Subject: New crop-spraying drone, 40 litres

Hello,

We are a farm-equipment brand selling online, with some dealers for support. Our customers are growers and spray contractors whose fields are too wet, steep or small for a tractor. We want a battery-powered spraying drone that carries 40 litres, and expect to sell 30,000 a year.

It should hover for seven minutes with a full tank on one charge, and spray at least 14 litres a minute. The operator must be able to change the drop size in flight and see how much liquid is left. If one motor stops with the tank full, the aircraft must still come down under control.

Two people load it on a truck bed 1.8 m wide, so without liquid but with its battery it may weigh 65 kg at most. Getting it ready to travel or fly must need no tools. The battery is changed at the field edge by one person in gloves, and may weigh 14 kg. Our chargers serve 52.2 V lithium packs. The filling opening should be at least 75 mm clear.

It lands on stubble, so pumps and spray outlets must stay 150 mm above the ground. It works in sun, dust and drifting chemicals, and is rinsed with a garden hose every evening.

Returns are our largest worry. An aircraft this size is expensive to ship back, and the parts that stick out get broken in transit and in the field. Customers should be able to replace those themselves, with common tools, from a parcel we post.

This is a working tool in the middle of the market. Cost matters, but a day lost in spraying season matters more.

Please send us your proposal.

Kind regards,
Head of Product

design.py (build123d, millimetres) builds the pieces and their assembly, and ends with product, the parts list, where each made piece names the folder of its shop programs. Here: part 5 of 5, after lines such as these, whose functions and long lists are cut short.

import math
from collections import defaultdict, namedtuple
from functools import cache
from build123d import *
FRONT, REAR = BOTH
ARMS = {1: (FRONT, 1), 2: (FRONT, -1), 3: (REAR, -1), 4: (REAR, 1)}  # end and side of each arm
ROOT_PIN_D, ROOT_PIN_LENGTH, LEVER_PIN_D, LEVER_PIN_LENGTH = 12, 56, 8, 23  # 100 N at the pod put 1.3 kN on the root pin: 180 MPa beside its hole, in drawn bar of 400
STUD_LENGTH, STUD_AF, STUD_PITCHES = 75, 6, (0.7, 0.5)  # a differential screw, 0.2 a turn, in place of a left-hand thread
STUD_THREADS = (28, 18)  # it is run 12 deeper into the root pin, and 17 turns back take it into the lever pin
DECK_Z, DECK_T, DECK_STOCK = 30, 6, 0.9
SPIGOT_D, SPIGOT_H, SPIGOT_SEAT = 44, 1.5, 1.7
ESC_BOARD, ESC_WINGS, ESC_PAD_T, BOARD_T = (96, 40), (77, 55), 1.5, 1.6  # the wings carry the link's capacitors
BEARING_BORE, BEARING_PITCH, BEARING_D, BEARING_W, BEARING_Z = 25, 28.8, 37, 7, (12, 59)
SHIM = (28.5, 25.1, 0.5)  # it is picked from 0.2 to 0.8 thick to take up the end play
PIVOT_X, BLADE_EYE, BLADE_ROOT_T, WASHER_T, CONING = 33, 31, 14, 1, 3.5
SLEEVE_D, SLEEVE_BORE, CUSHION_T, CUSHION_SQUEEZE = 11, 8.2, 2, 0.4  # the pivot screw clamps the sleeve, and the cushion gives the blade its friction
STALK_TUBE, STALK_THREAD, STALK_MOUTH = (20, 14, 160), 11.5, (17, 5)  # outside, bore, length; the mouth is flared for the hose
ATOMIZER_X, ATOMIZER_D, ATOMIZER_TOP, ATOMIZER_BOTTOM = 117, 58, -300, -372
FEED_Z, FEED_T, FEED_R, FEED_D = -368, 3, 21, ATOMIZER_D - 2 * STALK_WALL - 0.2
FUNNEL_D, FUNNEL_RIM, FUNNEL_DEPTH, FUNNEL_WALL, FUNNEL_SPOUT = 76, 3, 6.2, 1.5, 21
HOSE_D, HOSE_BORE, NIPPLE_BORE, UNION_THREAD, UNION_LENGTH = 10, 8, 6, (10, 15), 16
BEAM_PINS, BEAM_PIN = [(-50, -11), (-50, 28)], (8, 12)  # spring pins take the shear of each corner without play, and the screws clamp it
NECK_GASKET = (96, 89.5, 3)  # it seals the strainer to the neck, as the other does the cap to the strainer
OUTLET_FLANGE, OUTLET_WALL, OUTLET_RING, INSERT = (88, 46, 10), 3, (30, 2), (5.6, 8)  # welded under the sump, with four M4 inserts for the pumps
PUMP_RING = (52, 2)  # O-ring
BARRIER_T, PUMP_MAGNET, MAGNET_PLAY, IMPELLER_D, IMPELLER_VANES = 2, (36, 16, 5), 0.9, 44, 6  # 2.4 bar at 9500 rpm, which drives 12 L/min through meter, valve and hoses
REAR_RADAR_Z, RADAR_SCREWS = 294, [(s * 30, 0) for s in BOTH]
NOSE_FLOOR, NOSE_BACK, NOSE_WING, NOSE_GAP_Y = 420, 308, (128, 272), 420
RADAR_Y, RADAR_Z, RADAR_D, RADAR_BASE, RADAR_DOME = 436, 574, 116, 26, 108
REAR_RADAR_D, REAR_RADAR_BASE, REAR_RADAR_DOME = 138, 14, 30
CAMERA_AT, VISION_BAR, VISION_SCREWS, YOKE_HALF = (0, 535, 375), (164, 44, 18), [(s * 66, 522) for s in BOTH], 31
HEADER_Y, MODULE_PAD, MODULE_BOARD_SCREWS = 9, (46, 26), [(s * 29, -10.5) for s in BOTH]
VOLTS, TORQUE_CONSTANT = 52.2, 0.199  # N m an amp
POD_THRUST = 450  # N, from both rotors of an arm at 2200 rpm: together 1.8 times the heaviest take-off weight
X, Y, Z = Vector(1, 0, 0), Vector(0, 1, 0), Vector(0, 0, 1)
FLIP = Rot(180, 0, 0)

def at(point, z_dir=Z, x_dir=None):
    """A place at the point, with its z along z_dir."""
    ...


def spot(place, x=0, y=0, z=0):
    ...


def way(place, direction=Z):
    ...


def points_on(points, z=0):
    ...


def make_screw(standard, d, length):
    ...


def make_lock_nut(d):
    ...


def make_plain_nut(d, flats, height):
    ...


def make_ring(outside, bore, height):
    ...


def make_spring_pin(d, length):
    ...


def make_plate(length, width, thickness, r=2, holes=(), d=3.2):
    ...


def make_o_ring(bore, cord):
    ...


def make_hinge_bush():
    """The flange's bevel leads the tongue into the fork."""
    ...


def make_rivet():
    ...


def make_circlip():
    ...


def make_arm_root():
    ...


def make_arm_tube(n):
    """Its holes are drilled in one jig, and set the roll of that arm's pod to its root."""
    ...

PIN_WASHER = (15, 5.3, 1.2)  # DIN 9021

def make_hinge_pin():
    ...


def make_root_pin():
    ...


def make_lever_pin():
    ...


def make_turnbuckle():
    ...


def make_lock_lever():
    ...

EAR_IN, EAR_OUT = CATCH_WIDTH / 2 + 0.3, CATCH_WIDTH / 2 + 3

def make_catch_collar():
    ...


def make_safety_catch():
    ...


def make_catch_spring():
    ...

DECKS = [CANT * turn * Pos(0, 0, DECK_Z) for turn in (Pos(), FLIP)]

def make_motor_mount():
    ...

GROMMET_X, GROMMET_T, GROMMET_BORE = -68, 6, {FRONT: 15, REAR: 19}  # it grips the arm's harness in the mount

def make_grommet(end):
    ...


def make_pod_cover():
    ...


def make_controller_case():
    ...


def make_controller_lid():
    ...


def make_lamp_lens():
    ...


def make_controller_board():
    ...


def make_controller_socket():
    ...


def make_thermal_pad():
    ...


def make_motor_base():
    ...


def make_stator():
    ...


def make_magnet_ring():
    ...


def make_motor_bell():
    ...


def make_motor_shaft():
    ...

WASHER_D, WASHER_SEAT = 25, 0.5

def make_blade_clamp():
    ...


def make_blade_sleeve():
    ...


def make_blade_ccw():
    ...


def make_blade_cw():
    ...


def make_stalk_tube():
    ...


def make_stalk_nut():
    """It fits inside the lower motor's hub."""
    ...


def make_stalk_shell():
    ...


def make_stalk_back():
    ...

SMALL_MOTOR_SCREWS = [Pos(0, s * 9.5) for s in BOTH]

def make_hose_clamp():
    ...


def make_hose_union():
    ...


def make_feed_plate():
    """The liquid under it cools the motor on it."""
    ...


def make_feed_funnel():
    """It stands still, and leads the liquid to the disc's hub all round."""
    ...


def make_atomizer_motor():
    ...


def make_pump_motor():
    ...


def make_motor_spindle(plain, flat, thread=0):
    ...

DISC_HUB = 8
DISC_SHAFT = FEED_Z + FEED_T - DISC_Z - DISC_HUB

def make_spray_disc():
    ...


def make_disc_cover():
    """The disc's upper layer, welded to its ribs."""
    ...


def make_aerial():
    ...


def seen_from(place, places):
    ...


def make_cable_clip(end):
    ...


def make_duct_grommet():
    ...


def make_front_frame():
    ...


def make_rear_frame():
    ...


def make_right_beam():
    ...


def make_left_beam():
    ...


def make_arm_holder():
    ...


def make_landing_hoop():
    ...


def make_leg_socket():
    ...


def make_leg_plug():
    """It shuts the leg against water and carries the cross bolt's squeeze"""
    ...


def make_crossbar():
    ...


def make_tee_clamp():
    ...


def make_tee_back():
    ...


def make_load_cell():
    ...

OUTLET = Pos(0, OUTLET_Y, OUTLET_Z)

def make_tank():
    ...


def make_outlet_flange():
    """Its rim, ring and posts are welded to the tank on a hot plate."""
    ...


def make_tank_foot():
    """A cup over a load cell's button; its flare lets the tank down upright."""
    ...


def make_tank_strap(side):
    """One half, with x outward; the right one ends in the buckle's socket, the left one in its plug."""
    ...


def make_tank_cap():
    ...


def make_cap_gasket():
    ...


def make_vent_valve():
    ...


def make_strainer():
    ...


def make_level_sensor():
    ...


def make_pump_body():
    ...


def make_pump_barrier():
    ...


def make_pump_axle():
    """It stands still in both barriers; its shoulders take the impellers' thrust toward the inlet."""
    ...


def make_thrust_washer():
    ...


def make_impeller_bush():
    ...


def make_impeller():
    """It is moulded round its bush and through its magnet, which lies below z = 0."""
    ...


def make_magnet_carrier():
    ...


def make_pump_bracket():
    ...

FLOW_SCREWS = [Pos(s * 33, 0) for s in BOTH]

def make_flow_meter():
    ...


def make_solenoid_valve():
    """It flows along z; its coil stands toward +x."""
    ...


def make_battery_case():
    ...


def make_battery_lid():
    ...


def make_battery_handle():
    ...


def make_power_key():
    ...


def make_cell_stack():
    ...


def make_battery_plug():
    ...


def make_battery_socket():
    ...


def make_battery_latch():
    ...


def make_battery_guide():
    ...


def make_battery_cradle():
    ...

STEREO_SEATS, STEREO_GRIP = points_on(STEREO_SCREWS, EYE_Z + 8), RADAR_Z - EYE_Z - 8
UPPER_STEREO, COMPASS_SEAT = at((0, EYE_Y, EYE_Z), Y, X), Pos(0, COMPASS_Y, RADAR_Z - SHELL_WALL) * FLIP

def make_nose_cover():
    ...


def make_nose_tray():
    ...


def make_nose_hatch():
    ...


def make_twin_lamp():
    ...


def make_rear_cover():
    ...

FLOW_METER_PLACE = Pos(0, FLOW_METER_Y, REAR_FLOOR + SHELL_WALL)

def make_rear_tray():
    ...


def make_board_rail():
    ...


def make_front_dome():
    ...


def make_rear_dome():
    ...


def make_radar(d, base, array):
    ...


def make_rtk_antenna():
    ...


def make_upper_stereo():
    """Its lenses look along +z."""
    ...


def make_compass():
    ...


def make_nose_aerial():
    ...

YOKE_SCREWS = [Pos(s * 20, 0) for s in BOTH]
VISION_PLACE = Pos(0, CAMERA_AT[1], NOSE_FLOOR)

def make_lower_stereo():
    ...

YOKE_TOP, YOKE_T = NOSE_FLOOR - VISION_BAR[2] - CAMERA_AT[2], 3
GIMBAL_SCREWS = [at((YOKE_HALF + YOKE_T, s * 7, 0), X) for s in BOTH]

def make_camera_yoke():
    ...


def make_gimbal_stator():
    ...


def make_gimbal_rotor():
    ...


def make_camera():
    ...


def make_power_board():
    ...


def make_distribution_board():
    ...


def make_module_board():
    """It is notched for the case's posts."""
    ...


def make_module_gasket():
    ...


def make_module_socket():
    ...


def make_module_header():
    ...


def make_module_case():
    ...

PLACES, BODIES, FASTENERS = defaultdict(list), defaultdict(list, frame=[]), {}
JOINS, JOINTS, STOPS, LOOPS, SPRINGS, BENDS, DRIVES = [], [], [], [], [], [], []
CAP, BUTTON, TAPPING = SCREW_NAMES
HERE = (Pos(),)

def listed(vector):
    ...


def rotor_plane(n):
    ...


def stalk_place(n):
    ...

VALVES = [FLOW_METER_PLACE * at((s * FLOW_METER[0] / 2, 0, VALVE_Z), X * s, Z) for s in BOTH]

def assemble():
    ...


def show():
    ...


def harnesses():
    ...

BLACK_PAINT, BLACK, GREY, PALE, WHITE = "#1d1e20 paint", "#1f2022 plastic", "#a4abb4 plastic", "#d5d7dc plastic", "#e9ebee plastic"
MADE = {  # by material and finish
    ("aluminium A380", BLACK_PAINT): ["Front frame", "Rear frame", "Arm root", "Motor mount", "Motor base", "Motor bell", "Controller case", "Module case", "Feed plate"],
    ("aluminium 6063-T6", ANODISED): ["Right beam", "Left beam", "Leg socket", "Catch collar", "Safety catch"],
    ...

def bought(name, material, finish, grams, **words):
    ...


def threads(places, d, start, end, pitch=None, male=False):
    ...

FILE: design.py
def pieces():
    rotor_motor, gimbal_motor = "frameless outrunner motor 100 x 33, 48 rpm/V, 52 V 4000 W", "gimbal motor 26 mm with magnetic angle sensor and driver, 12 V 3 W"
    pump_motor, disc_motor = "brushless motor 46 x 54 with driver, IP67, 52 V 150 W, 9500 rpm", "four-pole brushless motor 30 x 55 with a driver limited to 3.8 A, IP67, 52 V 200 W, 0.125 N m at 12000 rpm, up to 16000 rpm"
    motor_holes, radar_holes = threads(SMALL_MOTOR_SCREWS, 3, 0, 6), threads(points_on(RADAR_SCREWS), 4, 0, 8)
    table = {name: {"folder": name.lower().replace(" ", "_"), "material": material, "finish": finish} for (material, finish), names in MADE.items() for name in names}
    planned = {"Turnbuckle": [threads([turn], 4, STUD_LENGTH / 2, STUD_LENGTH / 2 - length + 2, pitch, True)[0] for turn, length, pitch in zip((FLIP, Pos()), STUD_THREADS, STUD_PITCHES)],
               **{pin: threads([at((0, 0, 0), X)], 4, -d / 2, d / 2, pitch) for pin, d, pitch in zip(("Root pin", "Lever pin"), (ROOT_PIN_D, LEVER_PIN_D), STUD_PITCHES)},
               "Stalk tube": threads(HERE, STALK_TUBE[0], 0, -STALK_THREAD, 1, True), "Motor mount": threads(DECKS[1:], STALK_TUBE[0], 0, -DECK_T, 1)}
    for name, rows in planned.items():
        table[name]["threads"] = rows
    return table | {name: {"bought": standard, "finish": "stainless steel"} for name, standard in FASTENERS.items()} | {
        **{f"Arm tube {n}": bought(f"carbon fibre tube 50 x 46 x 618, 3K twill under an insulating glass ply, ground to 49.94 h8, drilled for arm {n}", "carbon fibre", "#26272a plastic", 290) for n in ARMS},
        "Hinge bush": bought("flanged composite bush 10 x 12 x 10, flange 18", "steel", "zinc steel", 3.6),  # 67 MPa at full thrust
        "Pin washer": bought("large washer DIN 9021 5.3 x 15 x 1.2, stainless", "stainless steel", "stainless steel", 1.4),
        "Blind rivet": bought("blind rivet 4 x 10, dome, stainless, grip 5 to 6.5", "stainless steel", "stainless steel", 1.5, set=True),
        **{f"Grommet {bore}": bought(f"cable grommet plug 43 x {bore} x 6, EPDM", "rubber EPDM", "black rubber", 8) for bore in GROMMET_BORE.values()},
        **{f"Cable clip {bore}": bought(f"hinged cable clip {bore}, push mount for a 5 mm hole", "PA6", BLACK, 1.5) for bore in GROMMET_BORE.values()},
        "Catch pin": bought("slotted spring pin ISO 8752 3 x 24, stainless", "stainless spring steel 301", "stainless steel", 0.8),
        "Frame pin": bought("slotted spring pin ISO 8752 8 x 12, stainless", "stainless spring steel 301", "stainless steel", 2.9),
        "Jam nut": {"bought": "ISO4035 M4", "finish": "stainless steel"},
        "Stalk nut": bought("flat hexagon nut M20 x 1, 27 across flats, 6 high", "steel", "zinc steel", 15, threads=threads(HERE, STALK_TUBE[0], 0, 6, 1)),
        "Stator": bought(rotor_motor, "electrical steel", "copper", 950),
        "Magnet ring": bought(rotor_motor, "steel", BLACK_PAINT, 380),
        "Bearing outer ring": {"bought": "BEARING 6805"},  # sealed on both sides (2RS)
        "Bearing inner ring": {"bought": "BEARING 6805"},
        "Circlip": bought("shaft circlip DIN 471 25 x 1.2, groove 23.9 x 1.3", "spring steel", "blackened steel", 1.8, flexible=True),
        "Shaft shim": bought("shim ring 25 x 28.5, stainless, 0.2 to 0.8 thick in steps of 0.05", "stainless steel", "stainless steel", 0.6),
        "Blade washer": bought("PTFE washer 11.2 x 25 x 1", "PTFE", WHITE, 1),
        "Blade cushion": bought("PTFE-faced rubber washer 11.2 x 25 x 2", "rubber EPDM", "black rubber", 1),
        "Thermal pad": bought("adhesive thermal gap pad 68 x 38 x 1.5", "silicone", GREY, 10),
        "Module pad": bought("adhesive thermal gap pad 46 x 26 x 1.5", "silicone", GREY, 5),
        "Atomizer motor": bought(disc_motor, "aluminium", BLACK_PAINT, 95, threads=motor_holes),
        "Atomizer spindle": bought(disc_motor, "stainless steel", "stainless steel", 5, threads=threads([FLIP], 4, DISC_SHAFT + DISC_HUB, DISC_SHAFT + DISC_HUB + 7, male=True)),
        "Pump motor": bought(pump_motor, "aluminium", BLACK_PAINT, 270, threads=motor_holes),
        "Pump spindle": bought(pump_motor, "stainless steel", "stainless steel", 4),
        "Pump magnet": bought("ring magnet 36 x 16 x 5, eight poles, encapsulated", "neodymium", BLACK, 28),
        "Pump O-ring": {"bought": "ORING 52x2", "material": "rubber FKM"},
        "Outlet O-ring": {"bought": "ORING 30x2", "material": "rubber FKM"},
        "Threaded insert": bought("knurled heat-set insert M4 x 8, for a 5.6 hole", "brass", "brass", 0.9, threads=threads(HERE, 4, 0, INSERT[1])),
        "Neck gasket": bought("flat gasket 96 x 89.5 x 3, FKM, 60 Shore A", "rubber FKM", "black rubber", 5),
        "Cap gasket": bought("flat gasket 95 x 80 x 2, FKM", "rubber FKM", "black rubber", 8),
        "Vent valve": bought("umbrella valve 18 for a 3 mm wall, opens at 5 mbar, FKM", "rubber FKM", "black rubber", 0.6),
        "Impeller bush": bought("flanged carbon-graphite bush 5 x 7 x 10, flange 11, for running under water", "graphite", BLACK, 0.5),
        "Thrust washer": bought("lapped alumina thrust washer 12 x 1.5, bore 5 with a flat", "ceramic", WHITE, 0.5),
        "Hose union": bought("screw-in fitting M10 x 1 with seal ring and union nut, for hose 10 x 8", "PP", BLACK, 4, threads=threads(HERE, UNION_THREAD[0], 0, -UNION_THREAD[1], 1, True)),
        "Hose clamp": bought("one-ear hose clamp 11.8, stainless", "stainless steel", "stainless steel", 1.5),
        "Duct grommet": bought("push-in cable grommet 20 x 16, EPDM", "rubber EPDM", "black rubber", 1),
        "Strainer": bought("basket strainer 95 x 80, 50 mesh", "PP", BLACK, 40),
        "Level sensor": bought("capacitive level sensor with push-in seal 16, 12 V", "PP", BLACK, 40),
        "Right strap": bought("TPU-coated webbing 25 x 2.5, cut to length, with two eyelets and the socket of a side-release buckle", "TPU", BLACK, 40),
        "Left strap": bought("TPU-coated webbing 25 x 2.5, cut to length, with two eyelets and the plug of a side-release buckle", "TPU", BLACK, 40),
        "Flow meter": bought("two-channel electromagnetic flow meter, 12 L/min each, push-in inlets for 10 mm hose, 12 V", "PP", BLACK, 260, threads=threads(FLOW_SCREWS, 4, 0, 8) + threads(seen_from(FLOW_METER_PLACE, VALVES), 12, 0, -10, 1)),
        "Solenoid valve": bought("solenoid valve M12 x 1 with lock nut and seal ring, push-in outlet for 10 mm hose, FKM seat 6, 12 V 6 W", "PP", BLACK, 90, threads=threads(HERE, 12, 0, -8, 1, True)),
        "Load cell": bought("beam load cell 50 kg with load button", "aluminium", "aluminium", 45),
        "Cell stack": bought("lithium-ion module 14S, 52.2 V 34 Ah, with protection board, fuse, precharging switch and thermistors", "aluminium", "aluminium", 12400),
        "Power key": bought("self-adhesive membrane key with four charge lamps and lead, IP67", "PC", BLACK, 2),
        "Battery plug": bought("blade battery plug, 60 V 300 A, twice that for 10 s, with data contacts", "PA6", BLACK, 110),
        "Battery socket": bought("floating blade battery socket, 60 V 300 A, twice that for 10 s, with data contacts", "PA6", BLACK, 70),
        "Module socket": bought("board socket 2 x 10, 2 mm pitch", "PA6", BLACK, 2),
        "Module header": bought("stacking header 2 x 10, 2 mm pitch", "PA6", BLACK, 2),
        "Front radar": bought("phased-array radar module, 12 V 12 W", "aluminium", "#45484d paint", 420, threads=radar_holes),
        "Rear radar": bought("flat phased-array radar module, 12 V 10 W", "aluminium", BLACK_PAINT, 330, threads=radar_holes),
        "Upper stereo pair": bought("stereo camera, 124 base, 12 V 2 W", "aluminium", BLACK, 60, threads=threads(seen_from(UPPER_STEREO, STEREO_SEATS), 3, 0, -8)),
        "Compass": bought("potted three-axis compass on the CAN bus, 12 V 0.3 W", "ASA", BLACK, 10),
        "Nose aerial": bought("rod aerial 2.4 and 5.8 GHz, M12 x 1 stud, with lead and U.FL plug", "ASA", BLACK, 12, threads=threads(HERE, 12, 0, 10, 1, True)),
        "Controller socket": bought("sealed board socket, five 4 mm contacts of 80 A with cuffs for their bullets, and an M5 signal socket, IP67", "PA6", BLACK, 20),
        "Module gasket": bought("die-cut self-adhesive silicone gasket 72 x 38 x 2.5, 30 Shore A", "silicone", "black rubber", 2.5),
        "Lower stereo pair": bought("stereo camera, 80 base, 12 V 2 W", "aluminium", BLACK, 120,
                                    threads=threads(seen_from(VISION_PLACE, points_on(VISION_SCREWS, NOSE_FLOOR)), 4, 0, -8) + threads(YOKE_SCREWS, 3, -VISION_BAR[2], 8 - VISION_BAR[2])),
        "Camera": bought("FPV camera with H.264 encoder and USB output, 12 V 3 W", "aluminium", BLACK, 40),
        "Gimbal stator": bought(gimbal_motor, "aluminium", BLACK_PAINT, 14, threads=threads(GIMBAL_SCREWS, 3, -YOKE_T, -YOKE_T - 6)),
        "Gimbal rotor": bought(gimbal_motor, "aluminium", BLACK_PAINT, 12),
        "Twin lamp": bought("twin LED spot lamp, 12 V 6 W", "aluminium", BLACK, 35, inside="chrome"),
        "RTK antenna": bought("active helical GNSS antenna, M12 x 1 stud with SMA socket", "ASA", GREY, 35, threads=threads(HERE, 12, 0, -10, 1, True)),
        "Antenna nut": bought("panel nut M12 x 1", "brass", "nickel", 8, threads=threads(HERE, 12, 0, 6, 1)),
        "Aerial": bought("dipole aerial 2.4 and 5.8 GHz", "ASA", BLACK, 18)}


def copies(piece, part):
    return [place * part for place in PLACES[piece]]


if __name__ == "__main__":
    order = assemble()
    assembly = Compound(children=[
        *copies("Rear frame", make_rear_frame()),  # Rear frame
        *copies("Right beam", make_right_beam()),  # Right beam
        *copies("Left beam", make_left_beam()),  # Left beam
        *copies("Front frame", make_front_frame()),  # Front frame
        *copies("Frame pin", make_spring_pin(*BEAM_PIN)),  # Frame pin
        *copies("Landing hoop", make_landing_hoop()),  # Landing hoop
        *copies("Leg plug", make_leg_plug()),  # Leg plug
        *copies("Leg socket", make_leg_socket()),  # Leg socket
        *copies("Tee clamp", make_tee_clamp()),  # Tee clamp
        *copies("Tee back", make_tee_back()),  # Tee back
        *copies("Crossbar", make_crossbar()),  # Crossbar
        *copies("Duct grommet", make_duct_grommet()),  # Duct grommet
        *copies("Cable clip 15", make_cable_clip(FRONT)),  # Cable clip 15
        *copies("Arm holder", make_arm_holder()),  # Arm holder
        *copies("Cable clip 19", make_cable_clip(REAR)),  # Cable clip 19
        *copies("Load cell", make_load_cell()),  # Load cell
        *copies("Battery cradle", make_battery_cradle()),  # Battery cradle
        *copies("Battery guide", make_battery_guide()),  # Battery guide
        *copies("Rear radar", make_radar(REAR_RADAR_D, REAR_RADAR_BASE, REAR_RADAR_DOME - 8)),  # Rear radar
        *copies("Rear dome", make_rear_dome()),  # Rear dome
        *copies("Battery latch", make_battery_latch()),  # Battery latch
        *copies("Arm root", make_arm_root()),  # Arm root
        *copies("Hinge bush", make_hinge_bush()),  # Hinge bush
        *copies("Arm tube 1", make_arm_tube(1)),  # Arm tube 1
        *copies("Arm tube 2", make_arm_tube(2)),  # Arm tube 2
        *copies("Arm tube 3", make_arm_tube(3)),  # Arm tube 3
        *copies("Arm tube 4", make_arm_tube(4)),  # Arm tube 4
        *copies("Blind rivet", make_rivet()),  # Blind rivet
        *copies("Root pin", make_root_pin()),  # Root pin
        *copies("Turnbuckle", make_turnbuckle()),  # Turnbuckle
        *copies("Jam nut", make_plain_nut(4, 7, 2.2)),  # Jam nut
        *copies("Lock lever", make_lock_lever()),  # Lock lever
        *copies("Lever pin", make_lever_pin()),  # Lever pin
        *copies("Catch collar", make_catch_collar()),  # Catch collar
        *copies("Catch spring", make_catch_spring()),  # Catch spring
        *copies("Safety catch", make_safety_catch()),  # Safety catch
        *copies("Catch pin", make_spring_pin(3, 2 * EAR_OUT)),  # Catch pin
        *copies("Motor mount", make_motor_mount()),  # Motor mount
        *copies("Grommet 15", make_grommet(FRONT)),  # Grommet 15
        *copies("Stalk tube", make_stalk_tube()),  # Stalk tube
        *copies("Stalk nut", make_stalk_nut()),  # Stalk nut
        *copies("Controller case", make_controller_case()),  # Controller case
        *copies("Thermal pad", make_thermal_pad()),  # Thermal pad
        *copies("Controller board", make_controller_board()),  # Controller board
        *copies("Controller socket", make_controller_socket()),  # Controller socket
        *copies("Lamp lens", make_lamp_lens()),  # Lamp lens
        *copies("Controller lid", make_controller_lid()),  # Controller lid
        *copies("Motor bell", make_motor_bell()),  # Motor bell
        *copies("Motor shaft", make_motor_shaft()),  # Motor shaft
        *copies("Magnet ring", make_magnet_ring()),  # Magnet ring
        *copies("Motor base", make_motor_base()),  # Motor base
        *copies("Bearing outer ring", make_ring(BEARING_D, BEARING_PITCH, BEARING_W)),  # Bearing outer ring
        *copies("Bearing inner ring", make_ring(BEARING_PITCH, BEARING_BORE, BEARING_W)),  # Bearing inner ring
        *copies("Stator", make_stator()),  # Stator
        *copies("Circlip", make_circlip()),  # Circlip
        *copies("Shaft shim", make_ring(*SHIM)),  # Shaft shim
        *copies("Aerial", make_aerial()),  # Aerial
        *copies("Pod cover", make_pod_cover()),  # Pod cover
        *copies("Hinge pin", make_hinge_pin()),  # Hinge pin
        *copies("Pin washer", make_ring(*PIN_WASHER)),  # Pin washer
        *copies("Grommet 19", make_grommet(REAR)),  # Grommet 19
        *copies("Distribution board", make_distribution_board()),  # Distribution board
        *copies("Module socket", make_module_socket()),  # Module socket
        *copies("Module case", make_module_case()),  # Module case
        *copies("Module gasket", make_module_gasket()),  # Module gasket
        *copies("Button screw M3x6", make_screw(BUTTON, 3, 6)),  # Button screw M3x6
        *copies("Module pad", make_plate(*MODULE_PAD, ESC_PAD_T)),  # Module pad
        *copies("Spray board", make_module_board()),  # Spray board
        *copies("Module header", make_module_header()),  # Module header
        *copies("Avionics board", make_module_board()),  # Avionics board
        *copies("Radio board", make_module_board()),  # Radio board
        *copies("Nose tray", make_nose_tray()),  # Nose tray
        *copies("Nose aerial", make_nose_aerial()),  # Nose aerial
        *copies("Lower stereo pair", make_lower_stereo()),  # Lower stereo pair
        *copies("Camera yoke", make_camera_yoke()),  # Camera yoke
        *copies("Camera", make_camera()),  # Camera
        *copies("Gimbal stator", make_gimbal_stator()),  # Gimbal stator
        *copies("Gimbal rotor", make_gimbal_rotor()),  # Gimbal rotor
        *copies("Nose cover", make_nose_cover()),  # Nose cover
        *copies("Compass", make_compass()),  # Compass
        *copies("Upper stereo pair", make_upper_stereo()),  # Upper stereo pair
        *copies("Button screw M3x16", make_screw(BUTTON, 3, 16)),  # Button screw M3x16
        *copies("Front radar", make_radar(RADAR_D, RADAR_BASE, RADAR_DOME - 8)),  # Front radar
        *copies("Front dome", make_front_dome()),  # Front dome
        *copies("Nose hatch", make_nose_hatch()),  # Nose hatch
        *copies("Twin lamp", make_twin_lamp()),  # Twin lamp
        *copies("Board rail", make_board_rail()),  # Board rail
        *copies("Power board", make_power_board()),  # Power board
        *copies("Battery socket", make_battery_socket()),  # Battery socket
        *copies("Rear tray", make_rear_tray()),  # Rear tray
        *copies("Flow meter", make_flow_meter()),  # Flow meter
        *copies("Solenoid valve", make_solenoid_valve()),  # Solenoid valve
        *copies("Rear cover", make_rear_cover()),  # Rear cover
        *copies("RTK antenna", make_rtk_antenna()),  # RTK antenna
        *copies("Antenna nut", make_plain_nut(12, 18, 6)),  # Antenna nut
        *copies("Blade sleeve", make_blade_sleeve()),  # Blade sleeve
        *copies("Blade washer", make_ring(WASHER_D, SLEEVE_D + 0.2, WASHER_T)),  # Blade washer
        *copies("Blade CCW", make_blade_ccw()),  # Blade CCW
        *copies("Blade cushion", make_ring(WASHER_D, SLEEVE_D + 0.2, CUSHION_T)),  # Blade cushion
        *copies("Blade clamp", make_blade_clamp()),  # Blade clamp
        *copies("Blade CW", make_blade_cw()),  # Blade CW
        *copies("Feed plate", make_feed_plate()),  # Feed plate
        *copies("Feed funnel", make_feed_funnel()),  # Feed funnel
        *copies("Hose clamp", make_hose_clamp()),  # Hose clamp
        *copies("Atomizer motor", make_atomizer_motor()),  # Atomizer motor
        *copies("Atomizer spindle", make_motor_spindle(DISC_SHAFT, DISC_HUB, 7)),  # Atomizer spindle
        *copies("Spray disc", make_spray_disc()),  # Spray disc
        *copies("Disc cover", make_disc_cover()),  # Disc cover
        *copies("Stalk back", make_stalk_back()),  # Stalk back
        *copies("Stalk shell", make_stalk_shell()),  # Stalk shell
        *copies("Pump body", make_pump_body()),  # Pump body
        *copies("Pump magnet", make_ring(*PUMP_MAGNET)),  # Pump magnet
        *copies("Impeller", make_impeller()),  # Impeller
        *copies("Impeller bush", make_impeller_bush()),  # Impeller bush
        *copies("Pump O-ring", make_o_ring(*PUMP_RING)),  # Pump O-ring
        *copies("Pump barrier", make_pump_barrier()),  # Pump barrier
        *copies("Pump bracket", make_pump_bracket()),  # Pump bracket
        *copies("Pump motor", make_pump_motor()),  # Pump motor
        *copies("Pump spindle", make_motor_spindle(6.1, 8)),  # Pump spindle
        *copies("Magnet carrier", make_magnet_carrier()),  # Magnet carrier
        *copies("Pump axle", make_pump_axle()),  # Pump axle
        *copies("Hose union", make_hose_union()),  # Hose union
        *copies("Outlet O-ring", make_o_ring(*OUTLET_RING)),  # Outlet O-ring
        *copies("Outlet flange", make_outlet_flange()),  # Outlet flange
        *copies("Threaded insert", make_ring(INSERT[0] + 0.1, 4, INSERT[1])),  # Threaded insert
        *copies("Tank foot", make_tank_foot()),  # Tank foot
        *copies("Neck gasket", make_ring(*NECK_GASKET)),  # Neck gasket
        *copies("Thrust washer", make_thrust_washer()),  # Thrust washer
        *copies("Right strap", make_tank_strap(1)),  # Right strap
        *copies("Left strap", make_tank_strap(-1)),  # Left strap
        *copies("Tank", make_tank()),  # Tank
        *copies("Level sensor", make_level_sensor()),  # Level sensor
        *copies("Strainer", make_strainer()),  # Strainer
        *copies("Tank cap", make_tank_cap()),  # Tank cap
        *copies("Cap gasket", make_cap_gasket()),  # Cap gasket
        *copies("Vent valve", make_vent_valve()),  # Vent valve
        *copies("Battery lid", make_battery_lid()),  # Battery lid
        *copies("Power key", make_power_key()),  # Power key
        *copies("Battery handle", make_battery_handle()),  # Battery handle
        *copies("Battery plug", make_battery_plug()),  # Battery plug
        *copies("Battery case", make_battery_case()),  # Battery case
        *copies("Cell stack", make_cell_stack()),  # Cell stack
        *copies("Button screw M3x8", make_screw(BUTTON, 3, 8)),  # Button screw M3x8
        *copies("Button screw M4x12", make_screw(BUTTON, 4, 12)),  # Button screw M4x12
        *copies("Button screw M4x16", make_screw(BUTTON, 4, 16)),  # Button screw M4x16
        *copies("Button screw M4x6", make_screw(BUTTON, 4, 6)),  # Button screw M4x6
        *copies("Button screw M4x8", make_screw(BUTTON, 4, 8)),  # Button screw M4x8
        *copies("Button screw M5x10", make_screw(BUTTON, 5, 10)),  # Button screw M5x10
        *copies("Button screw M5x35", make_screw(BUTTON, 5, 35)),  # Button screw M5x35
        *copies("Button screw M8x35", make_screw(BUTTON, 8, 35)),  # Button screw M8x35
        *copies("Cap screw M3x16", make_screw(CAP, 3, 16)),  # Cap screw M3x16
        *copies("Cap screw M3x20", make_screw(CAP, 3, 20)),  # Cap screw M3x20
        *copies("Cap screw M3x30", make_screw(CAP, 3, 30)),  # Cap screw M3x30
        *copies("Cap screw M3x8", make_screw(CAP, 3, 8)),  # Cap screw M3x8
        *copies("Cap screw M4x10", make_screw(CAP, 4, 10)),  # Cap screw M4x10
        *copies("Cap screw M4x16", make_screw(CAP, 4, 16)),  # Cap screw M4x16
        *copies("Cap screw M4x35", make_screw(CAP, 4, 35)),  # Cap screw M4x35
        *copies("Cap screw M5x10", make_screw(CAP, 5, 10)),  # Cap screw M5x10
        *copies("Cap screw M5x12", make_screw(CAP, 5, 12)),  # Cap screw M5x12
        *copies("Cap screw M5x25", make_screw(CAP, 5, 25)),  # Cap screw M5x25
        *copies("Cap screw M5x40", make_screw(CAP, 5, 40)),  # Cap screw M5x40
        *copies("Lock nut M3", make_lock_nut(3)),  # Lock nut M3
        *copies("Lock nut M4", make_lock_nut(4)),  # Lock nut M4
        *copies("Lock nut M5", make_lock_nut(5)),  # Lock nut M5
        *copies("Tapping screw 2.9x9.5", make_screw(TAPPING, 2.9, 9.5)),  # Tapping screw 2.9x9.5
        *copies("Tapping screw 3.5x13", make_screw(TAPPING, 3.5, 13)),  # Tapping screw 3.5x13
    ])
    flows = [{"of": "water", "bar": 2.5, "in": listed(spot(OUTLET, z=8)), "out": listed(spot(stalk_place(n), ATOMIZER_X - 8, 0, FEED_Z - FUNNEL_DEPTH)), "bore": 5} for n in (3, 4)]
    loads = [{"on": f"Motor mount-{n}", "newtons": POD_THRUST, "way": listed(way(rotor_plane(n))), "at": listed(spot(rotor_plane(n), z=DECK_Z - SPIGOT_SEAT))} for n in (1, 4)]
    product = {
        "name": "Coaxial spraying drone, 40 litres", "yearly": 30000, "pieces": pieces(), "bodies": dict(BODIES), "joins": JOINS, "joints": JOINTS, "stops": STOPS, "loops": LOOPS, "springs": SPRINGS, "bends": BENDS,
        "drives": DRIVES, "balances": True, "tools": [{"on": "Tank-1", "at": [0, 130, 490], "payload_kg": 40}], "carries": [{"on": ["Tank-1"], "newtons": 400}],
        "harnesses": harnesses(), "order": order, "show": show(), "spec": {"grams": 60500, "volts": VOLTS, "watts": 14800, "run_hours": 0.12, "flows": flows, "loads": loads}}
